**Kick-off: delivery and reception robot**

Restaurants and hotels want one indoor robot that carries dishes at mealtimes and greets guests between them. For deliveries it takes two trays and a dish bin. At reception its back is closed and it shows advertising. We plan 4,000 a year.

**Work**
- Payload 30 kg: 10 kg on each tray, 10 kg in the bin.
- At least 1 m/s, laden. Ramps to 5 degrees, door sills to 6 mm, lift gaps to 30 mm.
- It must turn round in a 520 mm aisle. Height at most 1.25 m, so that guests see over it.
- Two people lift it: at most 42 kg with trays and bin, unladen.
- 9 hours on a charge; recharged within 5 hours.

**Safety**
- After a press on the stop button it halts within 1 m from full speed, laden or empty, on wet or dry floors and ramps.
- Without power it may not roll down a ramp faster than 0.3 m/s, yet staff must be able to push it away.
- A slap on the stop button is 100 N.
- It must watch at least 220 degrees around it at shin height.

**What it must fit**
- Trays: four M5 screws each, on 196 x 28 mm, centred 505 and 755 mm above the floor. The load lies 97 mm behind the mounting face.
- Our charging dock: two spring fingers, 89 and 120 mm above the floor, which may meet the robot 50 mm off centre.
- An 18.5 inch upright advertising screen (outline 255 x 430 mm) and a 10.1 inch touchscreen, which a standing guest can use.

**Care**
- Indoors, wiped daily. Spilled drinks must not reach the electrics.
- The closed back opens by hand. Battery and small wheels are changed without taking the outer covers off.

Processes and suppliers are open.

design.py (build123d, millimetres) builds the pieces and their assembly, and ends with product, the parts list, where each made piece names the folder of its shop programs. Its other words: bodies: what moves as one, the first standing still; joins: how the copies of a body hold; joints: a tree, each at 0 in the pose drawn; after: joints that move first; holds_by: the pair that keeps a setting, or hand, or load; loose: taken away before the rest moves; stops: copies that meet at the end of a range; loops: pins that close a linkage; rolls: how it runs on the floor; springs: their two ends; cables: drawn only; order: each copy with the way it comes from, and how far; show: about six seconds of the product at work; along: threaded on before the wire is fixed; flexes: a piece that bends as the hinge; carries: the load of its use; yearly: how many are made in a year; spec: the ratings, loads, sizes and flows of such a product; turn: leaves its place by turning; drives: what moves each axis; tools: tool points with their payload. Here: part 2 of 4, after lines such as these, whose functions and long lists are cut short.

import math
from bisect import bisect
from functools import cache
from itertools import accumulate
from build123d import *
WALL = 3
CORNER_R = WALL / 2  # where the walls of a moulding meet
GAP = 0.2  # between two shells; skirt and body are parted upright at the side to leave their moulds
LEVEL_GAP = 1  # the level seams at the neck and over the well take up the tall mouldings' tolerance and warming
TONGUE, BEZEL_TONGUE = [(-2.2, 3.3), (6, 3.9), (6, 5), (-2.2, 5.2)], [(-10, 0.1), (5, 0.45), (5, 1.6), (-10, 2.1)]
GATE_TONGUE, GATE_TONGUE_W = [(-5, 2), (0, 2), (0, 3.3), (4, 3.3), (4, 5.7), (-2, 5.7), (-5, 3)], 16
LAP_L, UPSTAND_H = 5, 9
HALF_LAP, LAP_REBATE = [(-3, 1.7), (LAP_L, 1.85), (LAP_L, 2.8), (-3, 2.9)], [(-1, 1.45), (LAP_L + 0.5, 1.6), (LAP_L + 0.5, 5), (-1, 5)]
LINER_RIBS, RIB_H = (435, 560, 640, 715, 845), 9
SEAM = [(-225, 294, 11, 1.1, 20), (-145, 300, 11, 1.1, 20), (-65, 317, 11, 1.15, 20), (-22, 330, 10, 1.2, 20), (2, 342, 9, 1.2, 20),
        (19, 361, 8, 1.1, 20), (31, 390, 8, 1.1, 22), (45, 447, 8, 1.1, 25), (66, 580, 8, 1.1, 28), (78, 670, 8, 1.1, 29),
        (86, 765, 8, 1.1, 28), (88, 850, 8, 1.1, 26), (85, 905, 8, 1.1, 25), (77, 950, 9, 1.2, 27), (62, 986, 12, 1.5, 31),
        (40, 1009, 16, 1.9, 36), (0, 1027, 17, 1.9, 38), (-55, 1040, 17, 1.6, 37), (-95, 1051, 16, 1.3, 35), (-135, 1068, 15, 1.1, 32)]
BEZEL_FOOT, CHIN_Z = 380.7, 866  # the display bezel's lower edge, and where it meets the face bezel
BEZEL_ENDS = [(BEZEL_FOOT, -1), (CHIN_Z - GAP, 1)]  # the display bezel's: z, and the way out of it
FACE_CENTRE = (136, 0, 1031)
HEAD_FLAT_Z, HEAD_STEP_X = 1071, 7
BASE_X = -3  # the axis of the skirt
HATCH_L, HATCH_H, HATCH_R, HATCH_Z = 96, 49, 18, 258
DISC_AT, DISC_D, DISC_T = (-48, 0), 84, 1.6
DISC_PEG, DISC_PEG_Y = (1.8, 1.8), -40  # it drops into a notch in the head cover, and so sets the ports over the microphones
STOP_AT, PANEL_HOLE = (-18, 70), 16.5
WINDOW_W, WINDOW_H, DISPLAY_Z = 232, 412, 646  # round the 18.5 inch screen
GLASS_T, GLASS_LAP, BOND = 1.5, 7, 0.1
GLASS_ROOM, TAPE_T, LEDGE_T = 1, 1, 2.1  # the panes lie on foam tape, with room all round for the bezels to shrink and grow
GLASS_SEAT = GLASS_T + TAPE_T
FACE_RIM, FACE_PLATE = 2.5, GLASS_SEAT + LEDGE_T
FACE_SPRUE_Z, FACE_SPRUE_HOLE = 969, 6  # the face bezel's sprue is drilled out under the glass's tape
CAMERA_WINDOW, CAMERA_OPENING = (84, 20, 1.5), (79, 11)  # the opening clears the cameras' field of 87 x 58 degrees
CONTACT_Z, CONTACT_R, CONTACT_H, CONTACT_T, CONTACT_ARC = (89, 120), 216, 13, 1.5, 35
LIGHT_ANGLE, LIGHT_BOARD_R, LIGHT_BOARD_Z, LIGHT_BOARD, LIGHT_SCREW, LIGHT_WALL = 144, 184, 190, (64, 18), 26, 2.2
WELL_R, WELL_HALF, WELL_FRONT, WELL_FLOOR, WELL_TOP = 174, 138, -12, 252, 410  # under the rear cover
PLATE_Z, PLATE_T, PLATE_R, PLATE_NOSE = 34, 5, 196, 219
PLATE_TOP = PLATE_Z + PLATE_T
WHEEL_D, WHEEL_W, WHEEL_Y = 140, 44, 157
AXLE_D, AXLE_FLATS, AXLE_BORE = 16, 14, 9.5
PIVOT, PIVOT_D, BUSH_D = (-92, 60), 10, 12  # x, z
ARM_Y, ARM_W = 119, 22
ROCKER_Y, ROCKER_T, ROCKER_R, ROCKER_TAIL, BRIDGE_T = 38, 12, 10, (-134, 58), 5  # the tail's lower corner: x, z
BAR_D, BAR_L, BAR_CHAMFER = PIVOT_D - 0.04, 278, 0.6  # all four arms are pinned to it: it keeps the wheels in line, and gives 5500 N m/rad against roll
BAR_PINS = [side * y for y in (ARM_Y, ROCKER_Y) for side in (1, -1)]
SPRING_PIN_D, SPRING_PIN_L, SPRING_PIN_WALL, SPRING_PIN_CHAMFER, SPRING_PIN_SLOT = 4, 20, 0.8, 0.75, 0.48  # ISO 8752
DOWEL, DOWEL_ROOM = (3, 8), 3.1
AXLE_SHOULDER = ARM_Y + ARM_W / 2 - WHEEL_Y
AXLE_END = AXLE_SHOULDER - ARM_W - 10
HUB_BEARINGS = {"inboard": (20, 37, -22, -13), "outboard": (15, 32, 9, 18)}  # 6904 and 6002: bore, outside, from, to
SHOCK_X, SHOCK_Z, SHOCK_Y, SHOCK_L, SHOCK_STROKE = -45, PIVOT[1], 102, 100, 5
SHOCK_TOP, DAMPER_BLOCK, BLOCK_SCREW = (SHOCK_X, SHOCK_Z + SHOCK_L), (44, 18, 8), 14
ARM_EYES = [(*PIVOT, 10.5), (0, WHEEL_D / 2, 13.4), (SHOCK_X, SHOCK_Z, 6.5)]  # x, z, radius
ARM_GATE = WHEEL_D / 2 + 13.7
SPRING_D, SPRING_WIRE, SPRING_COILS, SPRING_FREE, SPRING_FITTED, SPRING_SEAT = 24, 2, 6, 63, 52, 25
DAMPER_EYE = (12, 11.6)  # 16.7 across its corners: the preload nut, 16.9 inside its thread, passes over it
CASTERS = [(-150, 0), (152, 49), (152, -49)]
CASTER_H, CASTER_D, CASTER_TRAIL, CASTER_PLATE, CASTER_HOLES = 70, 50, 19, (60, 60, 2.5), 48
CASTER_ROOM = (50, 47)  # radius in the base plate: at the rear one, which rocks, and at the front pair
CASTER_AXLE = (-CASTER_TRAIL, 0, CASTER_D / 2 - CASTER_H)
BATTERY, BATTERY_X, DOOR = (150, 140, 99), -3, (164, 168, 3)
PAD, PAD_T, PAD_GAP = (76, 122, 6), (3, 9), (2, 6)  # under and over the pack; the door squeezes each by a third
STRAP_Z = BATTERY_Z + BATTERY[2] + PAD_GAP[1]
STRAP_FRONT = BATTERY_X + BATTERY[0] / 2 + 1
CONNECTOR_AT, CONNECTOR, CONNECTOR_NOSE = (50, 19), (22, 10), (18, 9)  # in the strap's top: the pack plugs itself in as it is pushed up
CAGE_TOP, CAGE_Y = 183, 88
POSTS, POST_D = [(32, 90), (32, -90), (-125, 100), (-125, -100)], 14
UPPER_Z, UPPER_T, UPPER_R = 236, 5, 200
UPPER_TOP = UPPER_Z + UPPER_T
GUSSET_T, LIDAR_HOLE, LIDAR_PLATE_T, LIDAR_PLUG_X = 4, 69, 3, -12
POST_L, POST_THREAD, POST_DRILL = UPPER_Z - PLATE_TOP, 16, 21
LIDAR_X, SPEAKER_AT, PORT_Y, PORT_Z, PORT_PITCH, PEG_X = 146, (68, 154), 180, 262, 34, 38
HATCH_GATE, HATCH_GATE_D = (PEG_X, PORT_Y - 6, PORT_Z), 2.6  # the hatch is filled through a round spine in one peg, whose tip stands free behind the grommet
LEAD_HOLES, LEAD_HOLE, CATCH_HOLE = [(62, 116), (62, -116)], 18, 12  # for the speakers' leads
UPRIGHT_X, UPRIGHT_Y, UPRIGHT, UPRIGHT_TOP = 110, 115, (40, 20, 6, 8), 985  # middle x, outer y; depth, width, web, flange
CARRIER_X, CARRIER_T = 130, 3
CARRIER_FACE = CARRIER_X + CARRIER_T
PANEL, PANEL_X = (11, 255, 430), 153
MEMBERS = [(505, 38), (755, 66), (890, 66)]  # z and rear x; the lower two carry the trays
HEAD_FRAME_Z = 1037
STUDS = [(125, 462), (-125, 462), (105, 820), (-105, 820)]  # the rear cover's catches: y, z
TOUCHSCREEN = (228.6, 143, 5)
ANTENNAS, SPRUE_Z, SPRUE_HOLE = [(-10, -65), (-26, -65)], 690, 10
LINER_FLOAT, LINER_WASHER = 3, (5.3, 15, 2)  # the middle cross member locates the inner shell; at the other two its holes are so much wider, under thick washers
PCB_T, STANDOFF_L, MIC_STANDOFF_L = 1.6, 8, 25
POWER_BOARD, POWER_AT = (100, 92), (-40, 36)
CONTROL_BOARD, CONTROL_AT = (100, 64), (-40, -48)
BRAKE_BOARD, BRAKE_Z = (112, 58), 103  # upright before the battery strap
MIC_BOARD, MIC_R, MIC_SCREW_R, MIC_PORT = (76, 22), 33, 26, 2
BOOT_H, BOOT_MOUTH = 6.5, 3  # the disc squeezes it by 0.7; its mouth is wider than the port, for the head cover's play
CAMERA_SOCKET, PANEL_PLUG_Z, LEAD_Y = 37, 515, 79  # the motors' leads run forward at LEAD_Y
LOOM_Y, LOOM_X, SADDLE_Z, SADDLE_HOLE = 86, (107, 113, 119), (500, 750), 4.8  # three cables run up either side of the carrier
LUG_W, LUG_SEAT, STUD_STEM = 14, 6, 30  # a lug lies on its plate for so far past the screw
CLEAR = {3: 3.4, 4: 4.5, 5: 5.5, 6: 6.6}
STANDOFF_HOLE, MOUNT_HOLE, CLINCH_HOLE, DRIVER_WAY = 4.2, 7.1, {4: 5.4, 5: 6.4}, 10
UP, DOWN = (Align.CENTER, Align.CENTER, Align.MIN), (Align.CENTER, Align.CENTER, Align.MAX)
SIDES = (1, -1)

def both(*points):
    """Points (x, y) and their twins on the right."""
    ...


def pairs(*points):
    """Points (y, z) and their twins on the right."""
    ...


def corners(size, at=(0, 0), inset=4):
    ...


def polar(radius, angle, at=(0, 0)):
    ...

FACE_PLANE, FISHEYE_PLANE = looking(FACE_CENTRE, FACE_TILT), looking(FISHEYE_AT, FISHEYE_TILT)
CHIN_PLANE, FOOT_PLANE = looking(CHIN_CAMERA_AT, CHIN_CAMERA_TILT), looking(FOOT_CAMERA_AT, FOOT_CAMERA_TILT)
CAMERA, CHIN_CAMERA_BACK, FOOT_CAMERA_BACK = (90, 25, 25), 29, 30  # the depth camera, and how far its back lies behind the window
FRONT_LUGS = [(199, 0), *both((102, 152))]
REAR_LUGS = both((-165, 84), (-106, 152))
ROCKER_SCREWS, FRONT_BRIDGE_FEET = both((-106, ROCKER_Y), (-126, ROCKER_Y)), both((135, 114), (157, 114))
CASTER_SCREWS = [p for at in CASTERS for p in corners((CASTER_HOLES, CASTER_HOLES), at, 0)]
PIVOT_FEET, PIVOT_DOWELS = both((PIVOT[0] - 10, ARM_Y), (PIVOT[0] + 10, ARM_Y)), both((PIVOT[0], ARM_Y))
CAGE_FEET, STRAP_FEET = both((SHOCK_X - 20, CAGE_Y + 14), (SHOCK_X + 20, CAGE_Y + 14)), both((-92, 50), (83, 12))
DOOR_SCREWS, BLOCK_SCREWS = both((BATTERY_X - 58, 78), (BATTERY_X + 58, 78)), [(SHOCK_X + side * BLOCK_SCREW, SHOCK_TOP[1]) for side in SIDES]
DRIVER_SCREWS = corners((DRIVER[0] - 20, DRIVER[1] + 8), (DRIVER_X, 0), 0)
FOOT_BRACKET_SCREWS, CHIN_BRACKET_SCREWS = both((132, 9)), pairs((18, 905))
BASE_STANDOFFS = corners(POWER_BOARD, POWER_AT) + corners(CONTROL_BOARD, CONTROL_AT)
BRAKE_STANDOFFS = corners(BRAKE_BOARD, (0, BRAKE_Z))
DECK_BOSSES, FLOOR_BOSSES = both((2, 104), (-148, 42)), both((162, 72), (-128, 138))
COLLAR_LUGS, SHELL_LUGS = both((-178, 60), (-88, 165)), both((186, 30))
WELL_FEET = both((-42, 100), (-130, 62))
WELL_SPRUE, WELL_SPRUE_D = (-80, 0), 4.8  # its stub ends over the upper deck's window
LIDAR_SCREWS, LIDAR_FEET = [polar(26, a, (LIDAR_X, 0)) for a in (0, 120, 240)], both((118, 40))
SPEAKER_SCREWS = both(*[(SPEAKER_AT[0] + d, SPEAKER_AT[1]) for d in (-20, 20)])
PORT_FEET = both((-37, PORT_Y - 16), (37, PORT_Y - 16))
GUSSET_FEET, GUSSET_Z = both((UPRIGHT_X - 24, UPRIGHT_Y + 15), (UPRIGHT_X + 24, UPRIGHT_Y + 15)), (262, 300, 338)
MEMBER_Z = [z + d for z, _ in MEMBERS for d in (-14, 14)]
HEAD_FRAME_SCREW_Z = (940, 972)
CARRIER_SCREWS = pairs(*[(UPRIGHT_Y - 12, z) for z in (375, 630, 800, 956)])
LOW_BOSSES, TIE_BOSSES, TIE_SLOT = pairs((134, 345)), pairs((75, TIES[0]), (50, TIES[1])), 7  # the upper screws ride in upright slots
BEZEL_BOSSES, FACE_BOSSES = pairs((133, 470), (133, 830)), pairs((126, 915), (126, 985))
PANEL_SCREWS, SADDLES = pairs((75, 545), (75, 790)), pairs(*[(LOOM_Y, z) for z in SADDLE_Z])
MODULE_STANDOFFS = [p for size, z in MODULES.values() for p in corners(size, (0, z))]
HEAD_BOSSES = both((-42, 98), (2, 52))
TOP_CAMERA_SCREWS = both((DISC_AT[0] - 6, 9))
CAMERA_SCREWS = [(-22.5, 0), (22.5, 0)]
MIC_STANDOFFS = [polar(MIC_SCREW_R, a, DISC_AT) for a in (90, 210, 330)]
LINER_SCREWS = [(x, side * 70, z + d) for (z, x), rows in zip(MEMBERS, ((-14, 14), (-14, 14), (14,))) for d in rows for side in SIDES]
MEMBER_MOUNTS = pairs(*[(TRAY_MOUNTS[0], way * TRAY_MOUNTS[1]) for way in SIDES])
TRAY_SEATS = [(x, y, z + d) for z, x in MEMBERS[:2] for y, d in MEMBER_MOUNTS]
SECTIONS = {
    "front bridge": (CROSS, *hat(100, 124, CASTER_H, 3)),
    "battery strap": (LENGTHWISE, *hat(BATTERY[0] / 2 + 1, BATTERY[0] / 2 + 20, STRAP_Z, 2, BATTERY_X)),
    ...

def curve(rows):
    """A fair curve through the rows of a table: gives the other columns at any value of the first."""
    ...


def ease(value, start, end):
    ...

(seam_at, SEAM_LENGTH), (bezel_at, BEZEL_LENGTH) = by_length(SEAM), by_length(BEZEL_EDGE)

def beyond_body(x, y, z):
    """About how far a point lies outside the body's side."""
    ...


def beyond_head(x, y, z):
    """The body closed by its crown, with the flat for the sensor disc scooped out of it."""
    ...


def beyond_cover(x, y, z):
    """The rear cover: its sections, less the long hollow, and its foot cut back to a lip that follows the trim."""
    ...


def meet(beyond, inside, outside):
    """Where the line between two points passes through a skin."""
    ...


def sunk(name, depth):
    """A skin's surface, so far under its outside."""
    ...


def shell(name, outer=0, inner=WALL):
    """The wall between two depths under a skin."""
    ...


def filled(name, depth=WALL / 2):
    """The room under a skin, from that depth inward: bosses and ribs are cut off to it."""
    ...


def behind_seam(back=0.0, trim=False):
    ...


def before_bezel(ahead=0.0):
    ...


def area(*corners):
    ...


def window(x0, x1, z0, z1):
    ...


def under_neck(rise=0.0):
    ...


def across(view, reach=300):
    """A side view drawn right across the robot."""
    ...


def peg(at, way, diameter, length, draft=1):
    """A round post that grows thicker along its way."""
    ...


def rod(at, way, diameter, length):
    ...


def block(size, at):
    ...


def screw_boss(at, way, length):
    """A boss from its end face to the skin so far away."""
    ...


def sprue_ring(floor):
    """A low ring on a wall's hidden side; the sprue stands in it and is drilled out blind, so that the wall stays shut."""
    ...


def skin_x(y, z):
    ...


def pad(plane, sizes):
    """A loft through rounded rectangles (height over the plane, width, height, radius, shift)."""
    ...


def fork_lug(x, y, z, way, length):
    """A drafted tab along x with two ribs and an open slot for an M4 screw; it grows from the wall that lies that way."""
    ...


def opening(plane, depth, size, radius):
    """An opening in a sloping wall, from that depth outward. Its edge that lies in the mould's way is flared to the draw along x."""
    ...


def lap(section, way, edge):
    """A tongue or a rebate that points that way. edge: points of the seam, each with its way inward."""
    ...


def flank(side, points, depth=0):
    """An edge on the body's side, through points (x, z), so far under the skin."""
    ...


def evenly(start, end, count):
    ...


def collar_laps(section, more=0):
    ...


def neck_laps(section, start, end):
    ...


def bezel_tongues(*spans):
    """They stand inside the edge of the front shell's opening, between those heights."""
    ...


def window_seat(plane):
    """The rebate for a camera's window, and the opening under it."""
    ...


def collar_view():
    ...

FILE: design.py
def make_collar():
    with BuildPart() as collar:
        add(shell("collar"))
        add(across(collar_view()), mode=Mode.INTERSECT)
        add(Compound([fork_lug(x, y, UPPER_TOP, -1, 60) for x, y in COLLAR_LUGS]) & filled("collar"))
        add(collar_laps(HALF_LAP))
    return collar.part


def hatch_blank(grow=0.0):
    """The hatch's outline, drawn in with draft toward the outside."""
    return pad(Plane((0, 190, HATCH_Z), (1, 0, 0), (0, 1, 0)), [(y, HATCH_L + 2 * more, HATCH_H + 2 * more, HATCH_R + more, 0) for y, more in ((0, grow + 0.3), (30, grow - 0.15))])


def cross_peg(x):
    """It plugs into a grommet on the port bracket, and its shoulder stops on the grommet's flange.."""
    with BuildPart(mode=Mode.PRIVATE) as cross:
        for stations in (((-6, 7), (-4, 8.2), (2, 8.4)), ((2, 11), (32, 12))):
            for over, width in stations:
                with BuildSketch(Plane((x, PORT_Y + over, PORT_Z), (1, 0, 0), (0, 1, 0))):
                    for turn in (0, 90):
                        Rectangle(width, 1.15 + 0.018 * over, rotation=turn)
            loft(ruled=True)
    return cross.part


def make_hatch():
    with BuildPart() as hatch:
        add(shell("hatch", 0, 2.2))
        add(hatch_blank(), mode=Mode.INTERSECT)
        with BuildSketch(mode=Mode.PRIVATE) as notch:  # for a finger nail
            with Locations((0, HATCH_Z - HATCH_H / 2)):
                Ellipse(14, 8)
        add(shell("hatch", -2, 1) & across(notch.sketch), mode=Mode.SUBTRACT)
        spine = peg(HATCH_GATE, (0, 1, 0), HATCH_GATE_D, 38, 0.5)
        add(Compound([cross_peg(PEG_X) + spine, cross_peg(-PEG_X)]) & filled("hatch", 1.1))
    return hatch.part


def bezel_view():
    return before_bezel() & window(0, 300, BEZEL_FOOT, CHIN_Z - GAP)


def glass_outline(grow=0.0):
    return pad(Plane.YZ.offset(150), [(x, WINDOW_W + 2 * (GLASS_LAP + grow), WINDOW_H + 2 * (GLASS_LAP + grow), max(4 + grow, 3), DISPLAY_Z) for x in (0, 80)])


def shroud():
    """A wall round the screen, from the bezel back to the flat panel."""
    return pad(Plane.YZ.offset(PANEL_X + PANEL[0] + 0.5), [(x, WINDOW_W + 2.6 + 0.04 * x, WINDOW_H + 2.6 + 0.04 * x, 3.3, DISPLAY_Z) for x in (0, 55)])


def shroud_opening():
    return pad(Plane.YZ.offset(PANEL_X + PANEL[0] + 0.5), [(x, WINDOW_W + 0.018 * x, WINDOW_H + 0.018 * x, 2, DISPLAY_Z) for x in (0, 60)])


def gate_tongues():
    """They reach behind the front shell and the face bezel. The gates are in their tips, clear of both seams."""
    return [lap(GATE_TONGUE, (0, 0, way), [(Vector(skin_x(0, z), side * GATE_TONGUE_W / 2, z), Vector(-1, 0, 0)) for side in SIDES]) for z, way in BEZEL_ENDS]


def make_display_bezel():
    with BuildPart() as bezel:
        add(shell("front"))
        add(across(bezel_view()), mode=Mode.INTERSECT)
        bosses = [screw_boss((CARRIER_FACE, y, z), (1, 0, 0), skin_x(y, z) - CARRIER_FACE - 1) for y, z in BEZEL_BOSSES]
        add(shell("front", 2, GLASS_SEAT + LEDGE_T) & glass_outline(GLASS_ROOM + 2))
        add(Compound([shroud(), *bosses, *bezel_tongues((482, 562), (618, 818))]) & filled("front", 2.75))
        add(gate_tongues())
        add(shroud_opening(), mode=Mode.SUBTRACT)
        add(shell("front", -2, GLASS_SEAT) & glass_outline(GLASS_ROOM), mode=Mode.SUBTRACT)
    return bezel.part


def make_display_glass():
    with BuildPart() as glass:
        add(shell("front", 0, GLASS_T))
        add(glass_outline(), mode=Mode.INTERSECT)
    return glass.part


def make_display_tape():
    with BuildPart() as tape:
        add(shell("front", GLASS_T, GLASS_SEAT))
        add(glass_outline(-0.3) - glass_outline(0.7 - GLASS_LAP), mode=Mode.INTERSECT)
    return tape.part


def face_view():
    return before_bezel() & window(0, 300, CHIN_Z, 1200)


@cache
def face_outline(inset, depth):
    """A line so far inside the face's edge and so deep under it. Its lower half moves back along x, as the mould draws, and its upper half square to the face."""
    points = []
    for angle in range(0, 360, 10):
        way = FACE_PLANE.x_dir * 1.4 * math.cos(math.radians(angle)) + FACE_PLANE.y_dir * math.sin(math.radians(angle))
        points.append(meet(beyond_head, FACE_CENTRE, FACE_PLANE.origin + way * 150))
    points = [p + FACE_PLANE.z_dir.cross(b - a).normalized() * inset for a, p, b in zip(points[-1:] + points, points, points[1:] + points[:1])]
    rises = [depth * ease(FACE_PLANE.to_local_coords(p).Y, 30, -20) for p in points]
    return Face(Wire([Edge.make_spline([p + FACE_PLANE.y_dir * rise - FACE_PLANE.z_dir * depth for p, rise in zip(points, rises)], periodic=True)]))


def chin_pocket(depth):
    """The hollow under the chin: the upper camera's window is its ceiling."""
    with BuildPart(mode=Mode.PRIVATE) as pocket:
        add(pad(Plane.YZ.offset(172), [(0, 96 + 2 * depth, 26 + 2 * depth, 10 + depth, 930), (48, 132 + 2 * depth, 110 + 2 * depth, 18 + depth, 912)]))
        split(bisect_by=CHIN_PLANE.offset(-depth), keep=Keep.TOP)
        if not depth:
            fillet(pocket.faces().filter_by(CHIN_PLANE)[0].edges().sort_by(Axis.X)[:-1], CORNER_R)
    return pocket.part


def touch_opening(depth, room=1):
    """The touchscreen passes through the face plate with so much room."""
    return opening(FACE_PLANE, depth, [size + 2 * room for size in TOUCHSCREEN[:2]], room)


def face_x(z, depth):
    """Where that height lies so deep under the face."""
    return FACE_CENTRE[0] + ((FACE_CENTRE[2] - z) * FACE_PLANE.z_dir.Z - depth) / FACE_PLANE.z_dir.X


def face_seat():
    """The rebate for the face glass, and the touchscreen's opening."""
    rebate = Solid.make_loft([face_outline(inset, depth).outer_wire() for inset, depth in ((FACE_RIM, GLASS_SEAT), (FACE_RIM - 0.3, -1))], ruled=True)
    return [rebate, touch_opening(FACE_PLATE + BOND)]


FACE_SPRUE = Vector(face_x(FACE_SPRUE_Z, FACE_PLATE - LEDGE_T / 2), 0, FACE_SPRUE_Z)


@cache
def face_moulding():
    with BuildPart() as bezel:
        add(shell("face"))
        add(across(face_view()), mode=Mode.INTERSECT)
        add(FACE_PLANE * block((320, 260, 8), (0, 0, 4 - FACE_PLATE)) & filled("face"))
        fillet(bezel.edges(Select.NEW).sort_by(Axis(FACE_PLANE.origin, FACE_PLANE.z_dir))[0], CORNER_R)
        add(chin_pocket(WALL) & filled("face"))
        fillet(bezel.edges(Select.NEW), CORNER_R)
        bosses = [screw_boss((PANEL_X, y, z), (1, 0, 0), min(skin_x(y, z), face_x(z, GLASS_SEAT)) - PANEL_X - 1) for y, z in FACE_BOSSES]
        add(bosses[0].fuse(*bosses[1:], *bezel_tongues((896, 972))) & filled("face"))
        split(bisect_by=FACE_PLANE, keep=Keep.BOTTOM)
        add([chin_pocket(0), *face_seat(), *window_seat(CHIN_PLANE)], mode=Mode.SUBTRACT)
    return bezel.part


def make_face_bezel():
    with BuildPart() as bezel:
        add(face_moulding())
        add(rod(FACE_SPRUE - (FACE_SPRUE_HOLE, 0, 0), (1, 0, 0), FACE_SPRUE_HOLE, 2 * FACE_SPRUE_HOLE), mode=Mode.SUBTRACT)
    return bezel.part


def make_face_glass():
    with BuildPart() as glass:
        extrude(Pos(FACE_PLANE.z_dir * TAPE_T) * face_outline(FACE_RIM + GLASS_ROOM, GLASS_SEAT), GLASS_T, FACE_PLANE.z_dir)
    return glass.part


def make_face_tape():
    with BuildPart() as tape:
        extrude(face_outline(FACE_RIM + GLASS_ROOM + 0.3, GLASS_SEAT), TAPE_T, FACE_PLANE.z_dir)
        add(touch_opening(GLASS_SEAT + BOND), mode=Mode.SUBTRACT)
    return tape.part


def head_view():
    return window(-200, 300, 900, 1200) - behind_seam(-GAP / 2) - before_bezel(-GAP) - under_neck(LEVEL_GAP)


def make_head_cover():
    frame = HEAD_FRAME_Z + 3
    with BuildPart() as cover:
        add(shell("head"))
        add(across(head_view()), mode=Mode.INTERSECT)
        add(Compound([screw_boss((x, y, frame), (0, 0, 1), meet(beyond_head, (x, y, 1000), (x, y, 1150)).Z - frame) for x, y in HEAD_BOSSES]) & filled("head"))
        add(neck_laps(HALF_LAP, 86, 127))
        with Locations((*DISC_AT, HEAD_FLAT_Z - DISC_T - BOND)):
            Cylinder(DISC_D / 2 + 0.2, 6, align=UP, mode=Mode.SUBTRACT)
            Cylinder(DISC_D / 2 - 4, 16, mode=Mode.SUBTRACT)
        with BuildSketch(level(HEAD_FLAT_Z - WALL - 1)):
            with Locations((DISC_AT[0], DISC_PEG_Y + 2)):
                SlotCenterToCenter(4.6, DISC_PEG[0] + 0.2, rotation=90)
        extrude(amount=WALL, mode=Mode.SUBTRACT)
        with Locations((*STOP_AT, HEAD_FLAT_Z - 0.4)):
            Cylinder(10.5, 6, align=UP, mode=Mode.SUBTRACT)
            Cylinder(PANEL_HOLE / 2, 16, mode=Mode.SUBTRACT)
    return cover.part


def make_sensor_disc():
    with BuildPart() as disc:
        Cylinder(DISC_D / 2, DISC_T, align=UP)
        with Locations((0, 0, DISC_T)):  # the ring round the positioning camera's eye
            Cone(11, 10.2, 0.8, align=UP)
        with Locations((0, DISC_PEG_Y, 0)):
            Cylinder(DISC_PEG[0] / 2, DISC_PEG[1], align=DOWN)
        chamfer(disc.edges().group_by(Axis.Z)[0], 0.3)
        Cylinder(8.3, 3 * DISC_T + 1, mode=Mode.SUBTRACT)
        with PolarLocations(MIC_R, 6):
            Cylinder(MIC_PORT / 2, 3 * DISC_T, mode=Mode.SUBTRACT)
    return disc.part


def make_microphone_boot():
    """It stands over one microphone and ducts it to its own port in the disc."""
    return turned((3.2, 0), (4.2, 0), (4.15, 2.6), (3, 4.2), (2.95, BOOT_H), (BOOT_MOUTH / 2, BOOT_H), (BOOT_MOUTH / 2 + 0.1, 3.7), (3.15, 1.7))


def make_camera_window():
    with BuildPart() as pane:
        with BuildSketch():
            RectangleRounded(*CAMERA_WINDOW[:2], 6)
        extrude(amount=CAMERA_WINDOW[2])
    return pane.part


def liner_x(z):
    """The inner shell's back, on the centre line."""
    x, _, _, _, depth = min((seam_at(s) for s in range(300, 900)), key=lambda row: abs(row[1] - z))
    return round(x - depth)


def catch_x(z):
    """6 mm behind the rear face of the flat that carries a catch's grommet."""
    return liner_x(z) + 1


def liner_view():
    return behind_seam(GAP / 2) & window(-300, 300, WELL_TOP + LEVEL_GAP, 1200)


def liner_rib(z):
    """A level rib across the hidden side."""
    root, tip = liner_x(z) - 2, liner_x(z) + WALL + RIB_H
    return across(area((root, z - 0.95), (tip, z - 0.7), (tip, z + 0.7), (root, z + 0.95))).solid()


def liner_float(z):
    """How much wider the holes at that height are, for the tall moulding's scatter and warming."""
    return 0 if abs(z - MEMBERS[1][0]) < 25 else LINER_FLOAT


LINER_WELL, LINER_SPRUE = LINER_WASHER[1] + LINER_FLOAT + 1, Vector(liner_x(SPRUE_Z) + 6, 0, SPRUE_Z)


def liner_moulding():
    with BuildPart() as liner:
        add(shell("liner"))
        add(across(liner_view()), mode=Mode.INTERSECT)
        seats = [peg(at, (-1, 0, 0), LINER_WELL + 5, 16) for at in LINER_SCREWS] + [peg(at, (-1, 0, 0), MOUNT_HOLE + 4.4 + liner_float(at[2]), 16) for at in TRAY_SEATS]
        flats = [peg((catch_x(z) + 8, y, z), (-1, 0, 0), 25, 16) for y, z in STUDS]
        add(Compound([*seats, *flats, *map(liner_rib, LINER_RIBS)]) & filled("liner"))
        edge = [seam_at(s)[:2] for s in evenly(324, 850, 18)]
        add([*[lap(TONGUE, (1, 0, 0), flank(side, edge)) for side in SIDES], sprue_ring(LINER_SPRUE)])
        holes = [peg((x - WALL, y, z), (-1, 0, 0), LINER_WELL, 20) + rod((x + 1, y, z), (-1, 0, 0), CLEAR[5] + liner_float(z), 6) for x, y, z in LINER_SCREWS]
        holes += [peg((catch_x(z) + 6, y, z), (-1, 0, 0), 20, 20) + rod((catch_x(z) + 9, y, z), (-1, 0, 0), CATCH_HOLE, 6) for y, z in STUDS]
        holes += [peg((x + 1, y, z), (-1, 0, 0), MOUNT_HOLE + 0.9 + liner_float(z), 20) for x, y, z in TRAY_SEATS]
        add(holes, mode=Mode.SUBTRACT)
    return liner.part


def make_inner_shell():
    with BuildPart() as liner:
        add(liner_moulding())
        add(through(FISHEYE_PLANE, (PANEL_HOLE, [(0, 0)])), mode=Mode.SUBTRACT)  # drilled
    return liner.part


def well_plan(grow, z):
    with BuildSketch(Plane.XY.offset(z), mode=Mode.PRIVATE) as plan:
        Circle(WELL_R + grow)
        with Locations((WELL_FRONT + grow, 0)):
            Rectangle(300, 2 * (WELL_HALF + grow), align=(Align.MAX, Align.CENTER), mode=Mode.INTERSECT)
        fillet(plan.vertices(), 30 + grow)
    return plan.sketch.face().outer_wire()


def well_pocket(depth):
    """The dish bin's well, with 2 degrees of draft."""
    pocket = Solid.make_loft([well_plan(depth + 0.035 * (z - 330), z) for z in (WELL_FLOOR - depth, 420)], ruled=True)
    return pocket.fillet(CORNER_R + depth, pocket.faces().sort_by(Axis.Z)[0].edges())


def well_view():
    return behind_seam(GAP / 2) & window(-300, 300, 0, WELL_TOP)


def well_upstand():
    """It rises behind the inner shell's lower edge, so that a spill runs over the seam into the well."""
    band = shell("rim", 2, 5.1) & across(behind_seam(GAP / 2 + 0.03) & window(-300, 300, WELL_TOP - 5, WELL_TOP + UPSTAND_H))
    return band - (shell("rim", -2, WALL + 0.3) & block((400, 500, 40), (0, 0, WELL_TOP + 20)))


def well_tongue():
    """It stands inside the collar's upper edge."""
    height = curve([row[:2] for row in SEAM[:5]])
    ways = [Vector(*polar(1, angle)) for angle in evenly(100, 260, 21)]
    rim = [meet(lambda x, y, _: beyond_body(x, y, height(x)[0]), way * 150, way * 225) for way in ways]
    return lap(TONGUE, (0, 0, -1), [(Vector(p.X, p.Y, *height(p.X)), -way) for p, way in zip(rim, ways)])


def make_bin_well():
    with BuildPart() as well:
        add(shell("rim"))
        add(across(well_view()), mode=Mode.INTERSECT)
        add([*well_upstand().solids(), well_tongue()])
        add(well_pocket(WALL) & Solid.extrude(sunk("rim", WALL / 2), (30, 0, -190)))
        fillet(well.edges(Select.NEW), CORNER_R)
        add([peg((*at, UPPER_TOP), (0, 0, 1), d, WELL_FLOOR - UPPER_TOP - 1, 2) for at, d in [*[(foot, 16) for foot in WELL_FEET], (WELL_SPRUE, WELL_SPRUE_D)]])
        fillet(well.edges(Select.NEW), CORNER_R)
        add(well_pocket(0), mode=Mode.SUBTRACT)
        fillet(well.edges(Select.NEW), CORNER_R + WALL)
        add([peg((x, y, UPPER_TOP + WALL), (0, 0, 1), 10.5, 12, 2) for x, y in WELL_FEET], mode=Mode.SUBTRACT)
        add([rod((x, y, UPPER_TOP), (0, 0, 1), CLEAR[4], 6) for x, y in WELL_FEET], mode=Mode.SUBTRACT)
    return well.part


def cover_x(y, z):
    return meet(beyond_cover, (70, y, z), (-200, y, z)).X


def stud_x(z):
    """The face of the boss that a ball stud stands on."""
    return catch_x(z) + 2 - STUD_STEM


COVER_SPRUE = Vector(round(cover_x(0, SPRUE_Z)) + 6, 0, SPRUE_Z)


def make_rear_cover():
    with BuildPart() as cover:
        add(shell("cover"))
        add(across(behind_seam(0, True)), mode=Mode.INTERSECT)
        bosses = Compound([screw_boss((stud_x(z), y, z), (-1, 0, 0), stud_x(z) - cover_x(y, z)) for y, z in STUDS]) & filled("cover")
        add([*bosses.solids(), sprue_ring(COVER_SPRUE)])
    return cover.part


# ---- Chassis and frame ----
def bend_radius(name):
    """Inside: one thickness, and a third more in 3 mm aluminium."""
    return 4 if name in ("head frame", "cross member", "deep cross member") else SECTIONS[name][2]


def bent(name, start, end):
    """A sheet bent to its section, from start to end along its bends."""
    plane, line, thickness = SECTIONS[name]
    with BuildSketch(plane.offset(start), mode=Mode.PRIVATE) as section:
        with BuildLine():
            FilletPolyline(*line, radius=bend_radius(name) + thickness / 2)
        trace(line_width=thickness)
    return Solid.extrude(section.sketch.face(), plane.z_dir * (end - start))


def through(plane, *holes, depth=10):
    """Round holes through the sheet that lies at this plane: each is (diameter, points)."""
    return [rod(plane.from_local_coords((*at, -depth / 2)), plane.z_dir, diameter, depth) for diameter, points in holes for at in points]


def level(z):
    return Plane.XY.offset(z)


def side_wall(y):
    """A plane at y whose points are (x, z)."""
    return Plane.XZ.offset(-y)


def lug_notches(lugs):
    """The plate's edge is cut back square where a shell's lug comes onto it."""
    return [Pos(x + math.copysign(LUG_SEAT + 30, x), y) * RectangleRounded(60, LUG_W + 8, 3, mode=Mode.PRIVATE) for x, y in lugs]


def make_base_plate():
    with BuildPart() as plate:
        with BuildSketch(level(PLATE_Z)):
            with BuildLine():
                ThreePointArc((BASE_X, PLATE_R), (BASE_X - PLATE_R, 0), (BASE_X, -PLATE_R))
                ThreePointArc((BASE_X, -PLATE_R), (BASE_X + PLATE_NOSE, 0), (BASE_X, PLATE_R))
            make_face()
            with Locations(*both((0, WHEEL_Y + 26))):
                RectangleRounded(WHEEL_D + 4, 100, 8, mode=Mode.SUBTRACT)
            with Locations((CASTERS[0][0] - 30, 0)):
                SlotCenterToCenter(60, 2 * CASTER_ROOM[0], mode=Mode.SUBTRACT)
            with Locations(*CASTERS[1:]):
                Circle(CASTER_ROOM[1], mode=Mode.SUBTRACT)
            with Locations((CASTERS[1][0], 0)):
                Rectangle(60, 2 * CASTERS[1][1], mode=Mode.SUBTRACT)
            with Locations((BATTERY_X, 0)):  # the pack comes out downward
                RectangleRounded(BATTERY[0] + 2, BATTERY[1] + 2, 7, mode=Mode.SUBTRACT)
            add(lug_notches(FRONT_LUGS + REAR_LUGS), mode=Mode.SUBTRACT)
        extrude(amount=PLATE_T)
        add(through(level(PLATE_Z + 2), (4, FRONT_LUGS + REAR_LUGS), (CLEAR[6], POSTS), (CLEAR[5], PIVOT_FEET), (DOWEL[0], PIVOT_DOWELS),
                    (5, FRONT_BRIDGE_FEET + CAGE_FEET + STRAP_FEET + DOOR_SCREWS)), mode=Mode.SUBTRACT)
    return plate.part


def make_battery_door():
    with BuildPart() as door:
        with BuildSketch(level(PLATE_Z - DOOR[2])):
            with Locations((BATTERY_X, 0)):
                RectangleRounded(*DOOR[:2], 8)
            with Locations(*DOOR_SCREWS):
                Circle(CLEAR[5] / 2, mode=Mode.SUBTRACT)
        extrude(amount=DOOR[2])
    return door.part


def make_rear_bridge():
    """It lies on the two rocker arms, and the rear caster hangs under it."""
    x, wide = CASTERS[0][0], ROCKER_Y + ROCKER_T / 2 + 2
    half = [(PIVOT[0] - 3, wide), (ROCKER_TAIL[0], wide), (x - 33, 32)]
    with BuildPart() as bridge:
        with BuildSketch(level(CASTER_H)):
            Polygon(*half, *[(x, -y) for x, y in half[::-1]], align=None)
            fillet(vertices(), 4)
        extrude(amount=BRIDGE_T)
        add(through(level(CASTER_H + 2), (CLEAR[5], ROCKER_SCREWS), (5, CASTER_SCREWS[:4])), mode=Mode.SUBTRACT)
    return bridge.part


def make_rocker_arm():
    """Pinned to the anti-roll bar; the rear bridge is screwed to its upper edge."""
    (x, z), (tail, low) = PIVOT, ROCKER_TAIL
    with BuildPart() as arm:
        with BuildSketch(Plane.XZ):
            with BuildLine():
                Polyline((x, CASTER_H), (tail, CASTER_H), (tail, low), (x, z - ROCKER_R))
                ThreePointArc((x, z - ROCKER_R), (x + ROCKER_R, z), (x, CASTER_H))
            make_face()
            fillet(vertices().group_by(Axis.X)[0], 2)
            with Locations(PIVOT):
                Circle(PIVOT_D / 2, mode=Mode.SUBTRACT)
        extrude(amount=ROCKER_T / 2, both=True)
        add(through(level(z), (SPRING_PIN_D, [(x, 0)]), (5, [(at, 0) for at, _ in ROCKER_SCREWS[::2]]), depth=30), mode=Mode.SUBTRACT)
    return arm.part


def make_front_bridge():
    """Its top is wider than its feet, for the casters' nuts."""
    x = CASTERS[1][0]
    with BuildPart() as bridge:
        add(bent("front bridge", x - 32, x + 32))
        add(across(area((x + 14, 0), (x + 14, 50), (x + 32, 58), (x + 32, 80), (x - 32, 80), (x - 32, 58), (x - 26, 50), (x - 26, 0))), mode=Mode.INTERSECT)
        add(through(level(PLATE_TOP), (CLEAR[5], FRONT_BRIDGE_FEET)), mode=Mode.SUBTRACT)
        add(through(level(CASTER_H), (CLINCH_HOLE[5], CASTER_SCREWS[4:]), (CLINCH_HOLE[4], FOOT_BRACKET_SCREWS)), mode=Mode.SUBTRACT)
    return bridge.part

def make_battery_strap():
    with BuildPart() as strap:
        add(bent("battery strap", -74, 74))
        add(through(level(PLATE_TOP), (CLEAR[5], STRAP_FEET)) + through(level(STRAP_Z), (CLINCH_HOLE[4], DRIVER_SCREWS)), mode=Mode.SUBTRACT)
        add(through(Plane.YZ.offset(STRAP_FRONT), (STANDOFF_HOLE, BRAKE_STANDOFFS)), mode=Mode.SUBTRACT)
        with BuildSketch(level(STRAP_Z - 1)):  # the pack's connector floats in it
            with Locations(CONNECTOR_AT):
                RectangleRounded(CONNECTOR[0] + 1.6, CONNECTOR[1] + 1.6, 1.5)
        extrude(amount=6, mode=Mode.SUBTRACT)
    return strap.part


def battery_pad(thickness):
    with BuildPart() as foam:
        with BuildSketch():
            RectangleRounded(*PAD)
        extrude(amount=thickness)
    return foam.part


def make_lower_pad():
    return battery_pad(PAD_T[0])


def make_upper_pad():
    return battery_pad(PAD_T[1])


def make_cage():
    """It straddles the battery, takes the springs' upper ends and carries the boards."""
    with BuildPart() as cage:
        add(bent("cage", -94, 14))
        add(across(area((-18, 0), (40, 0), (40, 150), (14, 150), (-18, 112))), mode=Mode.SUBTRACT)
        add(across(area((-100, 0), (-72, 0), (-72, 80), (-94, 110), (-100, 110))), mode=Mode.SUBTRACT)  # the anti-roll bar passes here
        add(through(level(PLATE_TOP), (CLEAR[5], CAGE_FEET)) + through(level(CAGE_TOP), (STANDOFF_HOLE, BASE_STANDOFFS)), mode=Mode.SUBTRACT)
        add(through(level(CAGE_TOP), (DRIVER_WAY, DRIVER_SCREWS[2:])), mode=Mode.SUBTRACT)  # ways for a screwdriver
        add([hole for side in SIDES for hole in through(side_wall(side * CAGE_Y), (CLEAR[6], [SHOCK_TOP]), (CLEAR[5], BLOCK_SCREWS))], mode=Mode.SUBTRACT)
    return cage.part


def make_damper_block():
    """It gives the damper's shoulder screw its length of thread on the cage's wall."""
    with BuildPart() as plate:
        with BuildSketch():
            RectangleRounded(*DAMPER_BLOCK[:2], 4)
            with GridLocations(BLOCK_SCREW, 0, 3, 1):
                Circle(2.5, mode=Mode.SUBTRACT)
        extrude(amount=DAMPER_BLOCK[2])
    return plate.part


def make_pivot_bracket():
    x, z = PIVOT
    with BuildPart() as bracket:
        add(bent("pivot bracket", x - 18, x + 18))
        add(across(area((x - 18, 0), (x + 18, 0), (x + 18, z - 6), (x + 9, z + 11), (x - 9, z + 11), (x - 18, z - 6))), mode=Mode.INTERSECT)
        add(through(side_wall(0), (BUSH_D, [PIVOT]), depth=50), mode=Mode.SUBTRACT)
        add(through(level(PLATE_TOP), (CLINCH_HOLE[5], [(p, 0) for p, _ in PIVOT_FEET[::2]]), (DOWEL_ROOM, [(x, 0)])), mode=Mode.SUBTRACT)
    return bracket.part


def arm_outline(inset):
    with BuildSketch(Plane.XZ, mode=Mode.PRIVATE) as view:
        a, b = ARM_EYES[:2]
        turn, lean = math.atan2(b[1] - a[1], b[0] - a[0]), math.acos((a[2] - b[2]) / math.dist(a[:2], b[:2]))
        touch = [polar(r - inset, math.degrees(turn + way * lean), (x, z)) for (x, z, r), way in ((a, -1), (b, -1), (b, 1), (a, 1))]
        Polygon(*touch, align=None)
        for x, z, r in ARM_EYES:
            with Locations((x, z)):
                Circle(r, mode=Mode.SUBTRACT if inset else Mode.ADD)
        if inset:
            fillet(view.vertices(), 1.4)
    return view.sketch


def arm_casting():
    """The swing arm as it leaves the die: an I section between three eyes, parted in its middle plane."""
    with BuildPart() as arm:
        for side in SIDES:
            add(Solid.extrude_taper(arm_outline(0).face(), (0, side * ARM_W / 2, 0), 1.5))
        for side in SIDES:
            for face in arm_outline(4.4).faces():
                mouth = face.outer_wire().offset_2d(0.5)
                add(Solid.make_loft([Pos(0, side * 2, 0) * face.outer_wire(), Pos(0, side * ARM_W / 2, 0) * mouth], ruled=True), mode=Mode.SUBTRACT)
            for (x, z, _), diameter in zip(ARM_EYES[::2], (PIVOT_D - 1.6, 2.9)):
                add(peg((x, 0, z), (0, side, 0), diameter, ARM_W / 2, 2.5), mode=Mode.SUBTRACT)
            seat = Plane((0, 0, WHEEL_D / 2), (1, 0, 0), (0, side, 0))
            add(pad(seat, [(y, AXLE_D - stock, AXLE_FLATS - stock, 2, 0) for y, stock in ((0, 1), (ARM_W / 2, 0.3))]), mode=Mode.SUBTRACT)
        add(block((7, 3, 2), (0, 0, ARM_GATE - 1)))  # the gate is broken off this pad
    return arm.part


def make_swing_arm():
    with BuildPart() as arm:
        add(arm_casting())
        with BuildSketch(Plane.XZ):
            with Locations(PIVOT):
                Circle(PIVOT_D / 2)
            with Locations((0, WHEEL_D / 2)):  # takes the axle by its flats
                Rectangle(AXLE_D + 0.1, AXLE_FLATS + 0.1)
            with Locations((SHOCK_X, SHOCK_Z)):
                Circle(2.5)
        extrude(amount=ARM_W, both=True, mode=Mode.SUBTRACT)
        add(through(level(PIVOT[1]), (SPRING_PIN_D, [(PIVOT[0], 0)]), depth=30), mode=Mode.SUBTRACT)
    return arm.part


def make_anti_roll_bar():
    """Built along z; its cross holes run along y."""
    with BuildPart() as bar:
        Cylinder(BAR_D / 2, BAR_L)
        chamfer(bar.edges().filter_by(GeomType.CIRCLE), BAR_CHAMFER)
        add(through(Plane.XZ, (SPRING_PIN_D, [(0, y) for y in BAR_PINS]), depth=2 * BAR_D), mode=Mode.SUBTRACT)
    return bar.part


def make_post():
    with BuildPart() as post:
        Cylinder(POST_D / 2, POST_L, align=UP)
        chamfer(post.edges().filter_by(GeomType.CIRCLE), 0.5)
        for z, way in ((0, 1), (POST_L, -1)):
            point = Solid.make_cone(2.5, 0, 1.5, Plane((0, 0, z + way * POST_DRILL), z_dir=(0, 0, way)))
            add([rod((0, 0, z), (0, 0, way), 6, POST_THREAD), rod((0, 0, z), (0, 0, way), 5, POST_DRILL), point], mode=Mode.SUBTRACT)
    return post.part


def make_spring():
    with BuildPart() as spring:
        Cylinder(SPRING_D / 2, SPRING_FITTED, align=UP)
        Cylinder(SPRING_D / 2 - SPRING_WIRE, SPRING_FITTED, align=UP, mode=Mode.SUBTRACT)
    return spring.part


def camera_bracket(name, plane, back, foot, screws):
    with BuildPart() as bracket:
        add(bent(name, -30, 30))
        add(through(plane.offset(-back), (CLEAR[3], CAMERA_SCREWS)) + through(foot, (CLEAR[4], screws)), mode=Mode.SUBTRACT)
    return bracket.part


def make_foot_camera_bracket():
    with BuildPart() as bracket:
        add(camera_bracket("foot camera bracket", FOOT_PLANE, FOOT_CAMERA_BACK, level(CASTER_H + 3), FOOT_BRACKET_SCREWS))
        with BuildSketch(level(CASTER_H)):  # its foot is narrow, for a screwdriver to pass it to the camera's screws
            with Locations(*both((144, 36))):
                RectangleRounded(80, 40, 3)
        extrude(amount=8, mode=Mode.SUBTRACT)
    return bracket.part


def make_chin_camera_bracket():
    return camera_bracket("chin camera bracket", CHIN_PLANE, CHIN_CAMERA_BACK, Plane.YZ.offset(CARRIER_FACE), CHIN_BRACKET_SCREWS)


def make_dock_contact():
    """Built lying round the z axis, its middle on -x."""
    with BuildPart() as contact:
        with BuildSketch(Plane.XZ.rotated((0, 0, 180 - CONTACT_ARC / 2))):
            with Locations((CONTACT_R + CONTACT_T / 2, 0)):
                Rectangle(CONTACT_T, CONTACT_H)
        revolve(axis=Axis.Z, revolution_arc=CONTACT_ARC)
        add(rod((-CONTACT_R + 2, 0, 0), (-1, 0, 0), 4, 6), mode=Mode.SUBTRACT)
    return contact.part


def make_upper_deck():
    with BuildPart() as deck:
        with BuildSketch(level(UPPER_Z)):
            with Locations((2, 0)):
                Circle(UPPER_R)
            Rectangle(500, 2 * PORT_Y, mode=Mode.INTERSECT)
            with Locations((-36, 0)):  # the boards lift out here
                RectangleRounded(120, 172, 14, mode=Mode.SUBTRACT)
            with Locations((30, 0)):  # the main looms
                RectangleRounded(46, 130, 14, mode=Mode.SUBTRACT)
            with Locations(*LEAD_HOLES):
                Circle(LEAD_HOLE / 2, mode=Mode.SUBTRACT)
            with Locations((LIDAR_X, 0)):
                Circle(LIDAR_HOLE / 2, mode=Mode.SUBTRACT)
            add(lug_notches(COLLAR_LUGS + SHELL_LUGS), mode=Mode.SUBTRACT)
        extrude(amount=UPPER_T)
        add(through(level(UPPER_Z + 2), (CLEAR[6], POSTS), (5, GUSSET_FEET), (CLEAR[4], DECK_BOSSES + FLOOR_BOSSES),
                    (4, COLLAR_LUGS + SHELL_LUGS + WELL_FEET + PORT_FEET + LIDAR_FEET), (CLEAR[3], SPEAKER_SCREWS)), mode=Mode.SUBTRACT)
    return deck.part


def make_lidar_plate():
    """The lidar lifts out of the upper deck with it."""
    x, y = LIDAR_FEET[0]
    with BuildPart() as plate:
        with BuildSketch(level(UPPER_TOP)):
            with Locations((LIDAR_X, 0)):
                Circle(LIDAR_HOLE / 2 + 4.5)
            with Locations((x, 0)):
                SlotCenterToCenter(2 * y, 26, rotation=90)
            with Locations((LIDAR_X + LIDAR_PLUG_X, 0)):
                RectangleRounded(14, 18, 4, mode=Mode.SUBTRACT)
        extrude(amount=LIDAR_PLATE_T)
        add(through(level(UPPER_TOP), (CLEAR[3], LIDAR_SCREWS), (CLEAR[4], LIDAR_FEET)), mode=Mode.SUBTRACT)
    return plate.part


def make_gusset():
    x = UPRIGHT_X
    with BuildPart() as gusset:
        add(bent("gusset", x - 33, x + 33))
        add(across(area((x - 33, 200), (x + 33, 200), (x + 33, 262), (x + 12, 350), (x - 12, 350), (x - 33, 262))), mode=Mode.INTERSECT)
        add(through(level(UPPER_TOP), (CLEAR[5], GUSSET_FEET[::2])) + through(side_wall(UPRIGHT_Y), (CLEAR[5], [(x, z) for z in GUSSET_Z])), mode=Mode.SUBTRACT)
    return gusset.part


def make_port_bracket():
    with BuildPart() as bracket:
        add(bent("port bracket", -48, 48))
        add(across(area((-44, 200), (44, 200), (44, 248), (48, 253), (48, 282), (-48, 282), (-48, 253), (-44, 248))), mode=Mode.INTERSECT)
        add(through(level(UPPER_TOP), (CLEAR[4], PORT_FEET[::2])), mode=Mode.SUBTRACT)
        add(through(side_wall(PORT_Y), (16.2, pairs((PORT_PITCH / 2, PORT_Z))), (CATCH_HOLE, pairs((PEG_X, PORT_Z)))), mode=Mode.SUBTRACT)
    return bracket.part


def upright_section(side):
    """A channel that opens toward the middle."""
    depth, width, web, flange = UPRIGHT
    half = [(depth / 2, 0), (depth / 2, width), (depth / 2 - flange, width), (depth / 2 - flange, web)]
    return [(UPRIGHT_X + x, side * (UPRIGHT_Y - y)) for x, y in half + [(-x, y) for x, y in half[::-1]]][::side]


def upright_bar(side):
    with BuildPart() as bar:
        with BuildSketch(level(UPPER_TOP)):
            Polygon(*upright_section(side), align=None)
        extrude(amount=UPRIGHT_TOP - UPPER_TOP, dir=(0, 0, 1))
        add(through(side_wall(side * (UPRIGHT_Y - 3)), (5, [(UPRIGHT_X, z) for z in (*GUSSET_Z, *MEMBER_Z, *HEAD_FRAME_SCREW_Z)])), mode=Mode.SUBTRACT)
        add(through(Plane.YZ.offset(CARRIER_X - 4), (5, [(y, z) for y, z in CARRIER_SCREWS if y * side > 0])), mode=Mode.SUBTRACT)
    return bar.part


def make_left_upright():
    return upright_bar(1)


def make_right_upright():
    return upright_bar(-1)


def cross_member(name, x, *ways):
    """Built about z = 0. Its nuts take the inner shell's screws; in the lower two, standoffs take the trays' screws."""
    with BuildPart() as member:
        add(bent(name, -25, 25))
        add(through(Plane.YZ.offset(x), (CLINCH_HOLE[5], pairs((70, -14), (70, 14))), (MOUNT_HOLE, MEMBER_MOUNTS), *ways), mode=Mode.SUBTRACT)
        add([hole for side in SIDES for hole in through(side_wall(side * UPRIGHT_Y), (CLEAR[5], [(UPRIGHT_X, -14), (UPRIGHT_X, 14)]))], mode=Mode.SUBTRACT)
    return member.part


def make_deep_cross_member():
    return cross_member("deep cross member", MEMBERS[0][1])


def make_cross_member():
    """A screwdriver reaches the front shell's upper screws through it."""
    return cross_member("cross member", MEMBERS[1][1], (DRIVER_WAY, [(y, z - MEMBERS[2][0]) for y, z in TIE_BOSSES[2:]]))


def make_screen_carrier():
    with BuildPart() as carrier:
        with BuildSketch(Plane.YZ.offset(CARRIER_X)):
            Polygon((-141, 333), (141, 333), (141, 842), (134, 900), (134, 995), (-134, 995), (-134, 900), (-141, 842), align=None)
            fillet(vertices(), 6)
            with Locations((0, 368), (0, PANEL_PLUG_Z), (0, 772)):  # lightening, and ways for the screens' cables
                RectangleRounded(120, 40, 10, mode=Mode.SUBTRACT)
            with Locations((0, 662)):
                RectangleRounded(70, 110, 10, mode=Mode.SUBTRACT)
            with Locations((0, 964)):
                RectangleRounded(150, 34, 10, mode=Mode.SUBTRACT)
            with Locations(*TIE_BOSSES):
                SlotOverall(TIE_SLOT, CLEAR[4], rotation=90, mode=Mode.SUBTRACT)
        extrude(amount=CARRIER_T)
        add(through(Plane.YZ.offset(CARRIER_X), (CLEAR[5], CARRIER_SCREWS), (STANDOFF_HOLE, MODULE_STANDOFFS), (CLINCH_HOLE[4], CHIN_BRACKET_SCREWS),
                    (SADDLE_HOLE, SADDLES), (CLEAR[4], LOW_BOSSES + BEZEL_BOSSES + FACE_BOSSES + PANEL_SCREWS)), mode=Mode.SUBTRACT)
    return carrier.part


def make_head_frame():
    with BuildPart() as frame:
        add(bent("head frame", -50, UPRIGHT_X + 18))
        add(across(area((-50, 1050), (-50, 1026), (30, 1003), (72, 974), (90, 928), (128, 928), (128, 1007), (104, 1027), (104, 1050))), mode=Mode.INTERSECT)
        with BuildSketch(level(HEAD_FRAME_Z)):  # the tongue under the microphones
            Polygon((-50, 60), (-80, 24), (-80, -24), (-50, -60), align=None)
        extrude(amount=3)
        with BuildSketch(level(HEAD_FRAME_Z - 2)):
            with Locations(STOP_AT):
                Circle(17)
            with Locations((66, 0)):
                RectangleRounded(44, 140, 10)
        extrude(amount=8, mode=Mode.SUBTRACT)
        add(through(level(HEAD_FRAME_Z), (CLEAR[4], HEAD_BOSSES), (STANDOFF_HOLE, MIC_STANDOFFS), (CLEAR[3], TOP_CAMERA_SCREWS)), mode=Mode.SUBTRACT)
        add([hole for side in SIDES for hole in through(side_wall(side * UPRIGHT_Y), (CLEAR[5], [(UPRIGHT_X, z) for z in HEAD_FRAME_SCREW_Z]))], mode=Mode.SUBTRACT)
    return frame.part


# ---- Circuit boards ----
# Bare, as they come from the etcher
def circuit_board(size, holes, hole=3.2):
    with BuildPart() as board:
        with BuildSketch():
            RectangleRounded(*size, 2)
            with Locations(*holes):
                Circle(hole / 2, mode=Mode.SUBTRACT)
        extrude(amount=PCB_T)
    return board.part


def make_power_board():
    return circuit_board(POWER_BOARD, corners(POWER_BOARD))


def make_controller_board():
    return circuit_board(CONTROL_BOARD, corners(CONTROL_BOARD))


def make_brake_board():
    return circuit_board(BRAKE_BOARD, corners(BRAKE_BOARD))


def make_light_board():
    return circuit_board(LIGHT_BOARD, [(-LIGHT_SCREW, 0), (LIGHT_SCREW, 0)])


def make_microphone_board():
    with BuildPart() as board:
        with BuildSketch():
            Circle(MIC_BOARD[0] / 2)
            Circle(MIC_BOARD[1] / 2, mode=Mode.SUBTRACT)
            with Locations(*[(x - DISC_AT[0], y) for x, y in MIC_STANDOFFS]):
                Circle(1.6, mode=Mode.SUBTRACT)
        extrude(amount=PCB_T)
    return board.part


# ---- Bought units, to their sizes ----
def turned(*points):
    """A ring or round piece from its half section (radius, z)."""
    with BuildPart(mode=Mode.PRIVATE) as part:
        with BuildSketch(Plane.XZ):
            Polygon(*points, align=None)
        revolve(axis=Axis.Z)
    return part.part


def ring(bore, outside, z0, z1):
    return turned((bore / 2, z0), (outside / 2, z0), (outside / 2, z1), (bore / 2, z1))


# The 5.5 inch hub motor lies along z
def make_motor_axle():
    with BuildPart() as axle:
        add(turned((AXLE_BORE / 2, AXLE_END), (AXLE_D / 2 - 0.8, AXLE_END), (AXLE_D / 2, AXLE_END + 0.8), (AXLE_D / 2, AXLE_SHOULDER), (10, AXLE_SHOULDER), (10, -13),
                   (12, -13), (12, 9), (7.5, 9), (7.5, 18), (0, 18), (0, -6), (AXLE_BORE / 2, -6)))
        for side in SIDES:
            add(block((20, 4, AXLE_SHOULDER - AXLE_END), (0, side * (AXLE_FLATS / 2 + 2), (AXLE_SHOULDER + AXLE_END) / 2)), mode=Mode.SUBTRACT)
        add(rod((-15, 0, -9.5), (1, 0, 0), 6, 30), mode=Mode.SUBTRACT)  # the phases leave it on one side, the sensors' lead on the other
    return axle.part


def make_motor_stator():
    with BuildPart() as stator:
        add(turned((12, -5), (17, -5), (17, -2), (33, -2), (33, -10), (38, -10), (38, 10), (33, 10), (33, 2), (17, 2), (17, 7), (12, 7)))
        with PolarLocations(43.5, 27):
            Box(11, 7.4, 27)  # a wound tooth
        with PolarLocations(50, 27):
            Box(2.6, 9.6, 20)
        add(ring(74, 77, -10, 10))
    return stator.part


def make_motor_encoder():
    with BuildPart() as encoder:
        add(ring(24, 60, -6.6, -5))
        add(block((12, 14, 4.5), (23, 0, -8.85)))
    return encoder.part


def make_motor_hub():
    with BuildPart() as hub:
        add(turned((0, 19), (14, 19), (14, 18), (16, 18), (16, 9), (20, 9), (20, 17), (55, 17), (55, -17), (58, -17), (58, 21), (0, 21)))
    return hub.part


def make_motor_magnets():
    with BuildPart() as magnets:
        add(ring(104, 110, -11, 11))
        with PolarLocations(52, 30):
            Box(4, 1, 22, mode=Mode.SUBTRACT)
    return magnets.part


def make_motor_cover():
    with BuildPart() as cover:
        add(turned((17, -23), (22, -23), (22, -21), (58, -21), (58, -17), (22, -17), (22, -13), (29, -13), (29, -12), (18.5, -12), (18.5, -22), (17, -22)))  # with the code disc
    return cover.part


def make_tyre():
    with BuildPart() as tyre:
        add(ring(116, WHEEL_D, -WHEEL_W / 2, WHEEL_W / 2))
        fillet(tyre.edges().filter_by(GeomType.CIRCLE).group_by(SortBy.RADIUS)[-1], 6)
    return tyre.part


def bearing_ring(which, outer):
    bore, outside, z0, z1 = HUB_BEARINGS[which]
    return ring(bore + 6.2, outside, z0, z1) if outer else ring(bore, bore + 6, z0, z1)


def make_axle_nut():
    with BuildPart() as nut:
        with BuildSketch():
            RegularPolygon(12, 6, major_radius=False)
            Circle(AXLE_D / 2, mode=Mode.SUBTRACT)
        extrude(amount=8)
    return nut.part


def make_bush():
    return turned((PIVOT_D / 2, -6), (BUSH_D / 2 - 0.45, -6), (BUSH_D / 2, -5.2), (BUSH_D / 2, 0), (9, 0), (9, 1), (PIVOT_D / 2, 1))


def make_spring_pin_pin():
    with BuildPart() as pin:
        with Locations((0, 0, -SPRING_PIN_L / 2)):
            Cylinder(SPRING_PIN_D / 2, SPRING_PIN_L)
            chamfer(pin.edges().filter_by(GeomType.CIRCLE), SPRING_PIN_CHAMFER, 0.5 * SPRING_PIN_WALL)
            Cylinder(SPRING_PIN_D / 2 - SPRING_PIN_WALL, SPRING_PIN_L, mode=Mode.SUBTRACT)
        with Locations((0, -SPRING_PIN_D / 2, -SPRING_PIN_L / 2)):
            Box(SPRING_PIN_SLOT, SPRING_PIN_D, SPRING_PIN_L, mode=Mode.SUBTRACT)
    return pin.part


# The damper stands along z from its lower eye; its eyes run along y.
def damper_eye(z):
    return rod((0, -DAMPER_EYE[1] / 2, z), (0, 1, 0), *DAMPER_EYE)


def make_damper_rod():
    with BuildPart() as stem:
        add(turned((0, 4), (4, 4), (4, SPRING_SEAT - 3), (13, SPRING_SEAT - 3), (13, SPRING_SEAT), (9.5, SPRING_SEAT), (9.5, SPRING_SEAT + 3), (2.5, SPRING_SEAT + 3),
                   (2.5, 64), (5.9, 64), (5.9, 68), (0, 68)))
        add(damper_eye(0))
        add(rod((0, -8, 0), (0, 1, 0), 6.1, 16), mode=Mode.SUBTRACT)
    return stem.part


def make_damper_bumper():
    return turned((2.5, SPRING_SEAT + 3), (8, SPRING_SEAT + 3), (6, 46 - SHOCK_STROKE), (2.5, 46 - SHOCK_STROKE))


def make_damper_tube():
    with BuildPart() as tube:
        add(turned((2.55, 46), (9, 46), (9, 88), (4, 90), (4, SHOCK_L - 4), (0, SHOCK_L - 4), (0, 84), (6, 84), (6, 64 - SHOCK_STROKE), (2.55, 64 - SHOCK_STROKE)))
        add(damper_eye(SHOCK_L))
        add(rod((0, -8, SHOCK_L), (0, 1, 0), 6.1, 16), mode=Mode.SUBTRACT)
    return tube.part


def make_preload_nut():
    return ring(18, 26, 0, 5)


def shoulder_screw(length):
    """ISO 7379, shoulder 6, M5; the shoulder's end is at z = 0."""
    with BuildPart() as screw:
        add(turned((0, -9.5), (2.5, -9.5), (2.5, 0), (2.99, 0), (2.99, length), (5, length), (5, length + 4.5), (0, length + 4.5)))
        with BuildSketch(level(length + 2)):
            RegularPolygon(1.5, 6, major_radius=False)
        extrude(amount=3, mode=Mode.SUBTRACT)
    return screw.part


# The caster hangs from z = 0 and trails toward -x.
def make_caster_mount():
    with BuildPart() as mount:
        Box(*CASTER_PLATE, align=DOWN)
        fillet(mount.edges().filter_by(Axis.Z), 4)
        with GridLocations(CASTER_HOLES, CASTER_HOLES, 2, 2):
            Cylinder(CLEAR[5] / 2, 12, mode=Mode.SUBTRACT)
        Cylinder(15, 10, align=DOWN)  # the ball race
        Cylinder(4, 30, align=DOWN)
    return mount.part


def make_caster_fork():
    with BuildPart() as fork:
        with Locations(Location(CASTER_AXLE, (90, 0, 0))):
            Cylinder(CASTER_D / 2 - 2, 11)  # the thread guard between the wheels
            Cylinder(3, 32)
        with Locations((0, 0, -10.05)):
            Cylinder(14, 5, align=DOWN)
        add(block((20, 11, 30), (-2, 0, -28)))
        Cylinder(4.05, 60.2, mode=Mode.SUBTRACT)
    return fork.part


def make_caster_wheel():
    with BuildPart() as wheel:
        add(turned((3.05, 5.7), (CASTER_D / 2, 5.7), (CASTER_D / 2, 18), (0, 18), (0, 16.1), (3.05, 16.1)))
        fillet(wheel.edges().filter_by(GeomType.CIRCLE).group_by(SortBy.RADIUS)[-1], 2.5)
    return wheel.part


def housing(size, radius, holes=(), hole=3, depth=6):
    """A unit's case standing on z = 0, with tapped holes in that face."""
    with BuildPart(mode=Mode.PRIVATE) as case:
        with BuildSketch():
            RectangleRounded(*size[:2], radius)
        extrude(amount=size[2])
        for at in holes:
            add(rod((*at, 0), (0, 0, 1), hole, depth), mode=Mode.SUBTRACT)
    return case.part


def socket(size, at, way):
    """A keyed socket's mouth, to be cut from a case."""
    mouth = block((*size, 12), (0, 0, 0)) + block((2, 2, 12), (0, size[1] / 2, 0))
    return Plane(at, (0, 1, 0) if way[1] == 0 else (1, 0, 0), way) * mouth


def make_battery():
    with BuildPart() as pack:
        add(housing(BATTERY, 6))
        add(block((*CONNECTOR_NOSE, 16), (CONNECTOR_AT[0] - BATTERY_X, CONNECTOR_AT[1], BATTERY[2])), mode=Mode.SUBTRACT)
    return pack.part


def make_battery_connector():
    """Its flange lies under the strap at z = 0, its barbs snap over it, and its tapered nose finds the pack's socket."""
    (length, width), nose = CONNECTOR, [size - 0.3 for size in CONNECTOR_NOSE]
    with BuildPart() as connector:
        add(pad(Plane.XY, [(z, nose[0] - less, nose[1] - less, 1, 0) for z, less in ((-13, 3), (-10, 0), (-2, 0))]))
        Box(length + 6, width + 6, 2, align=DOWN)
        add(housing((length, width, 10), 1))
        add(across(area((-length / 2 - 1.4, 2), (length / 2 + 1.4, 2), (length / 2 - 0.5, 8), (0.5 - length / 2, 8)), 3))
    return connector.part
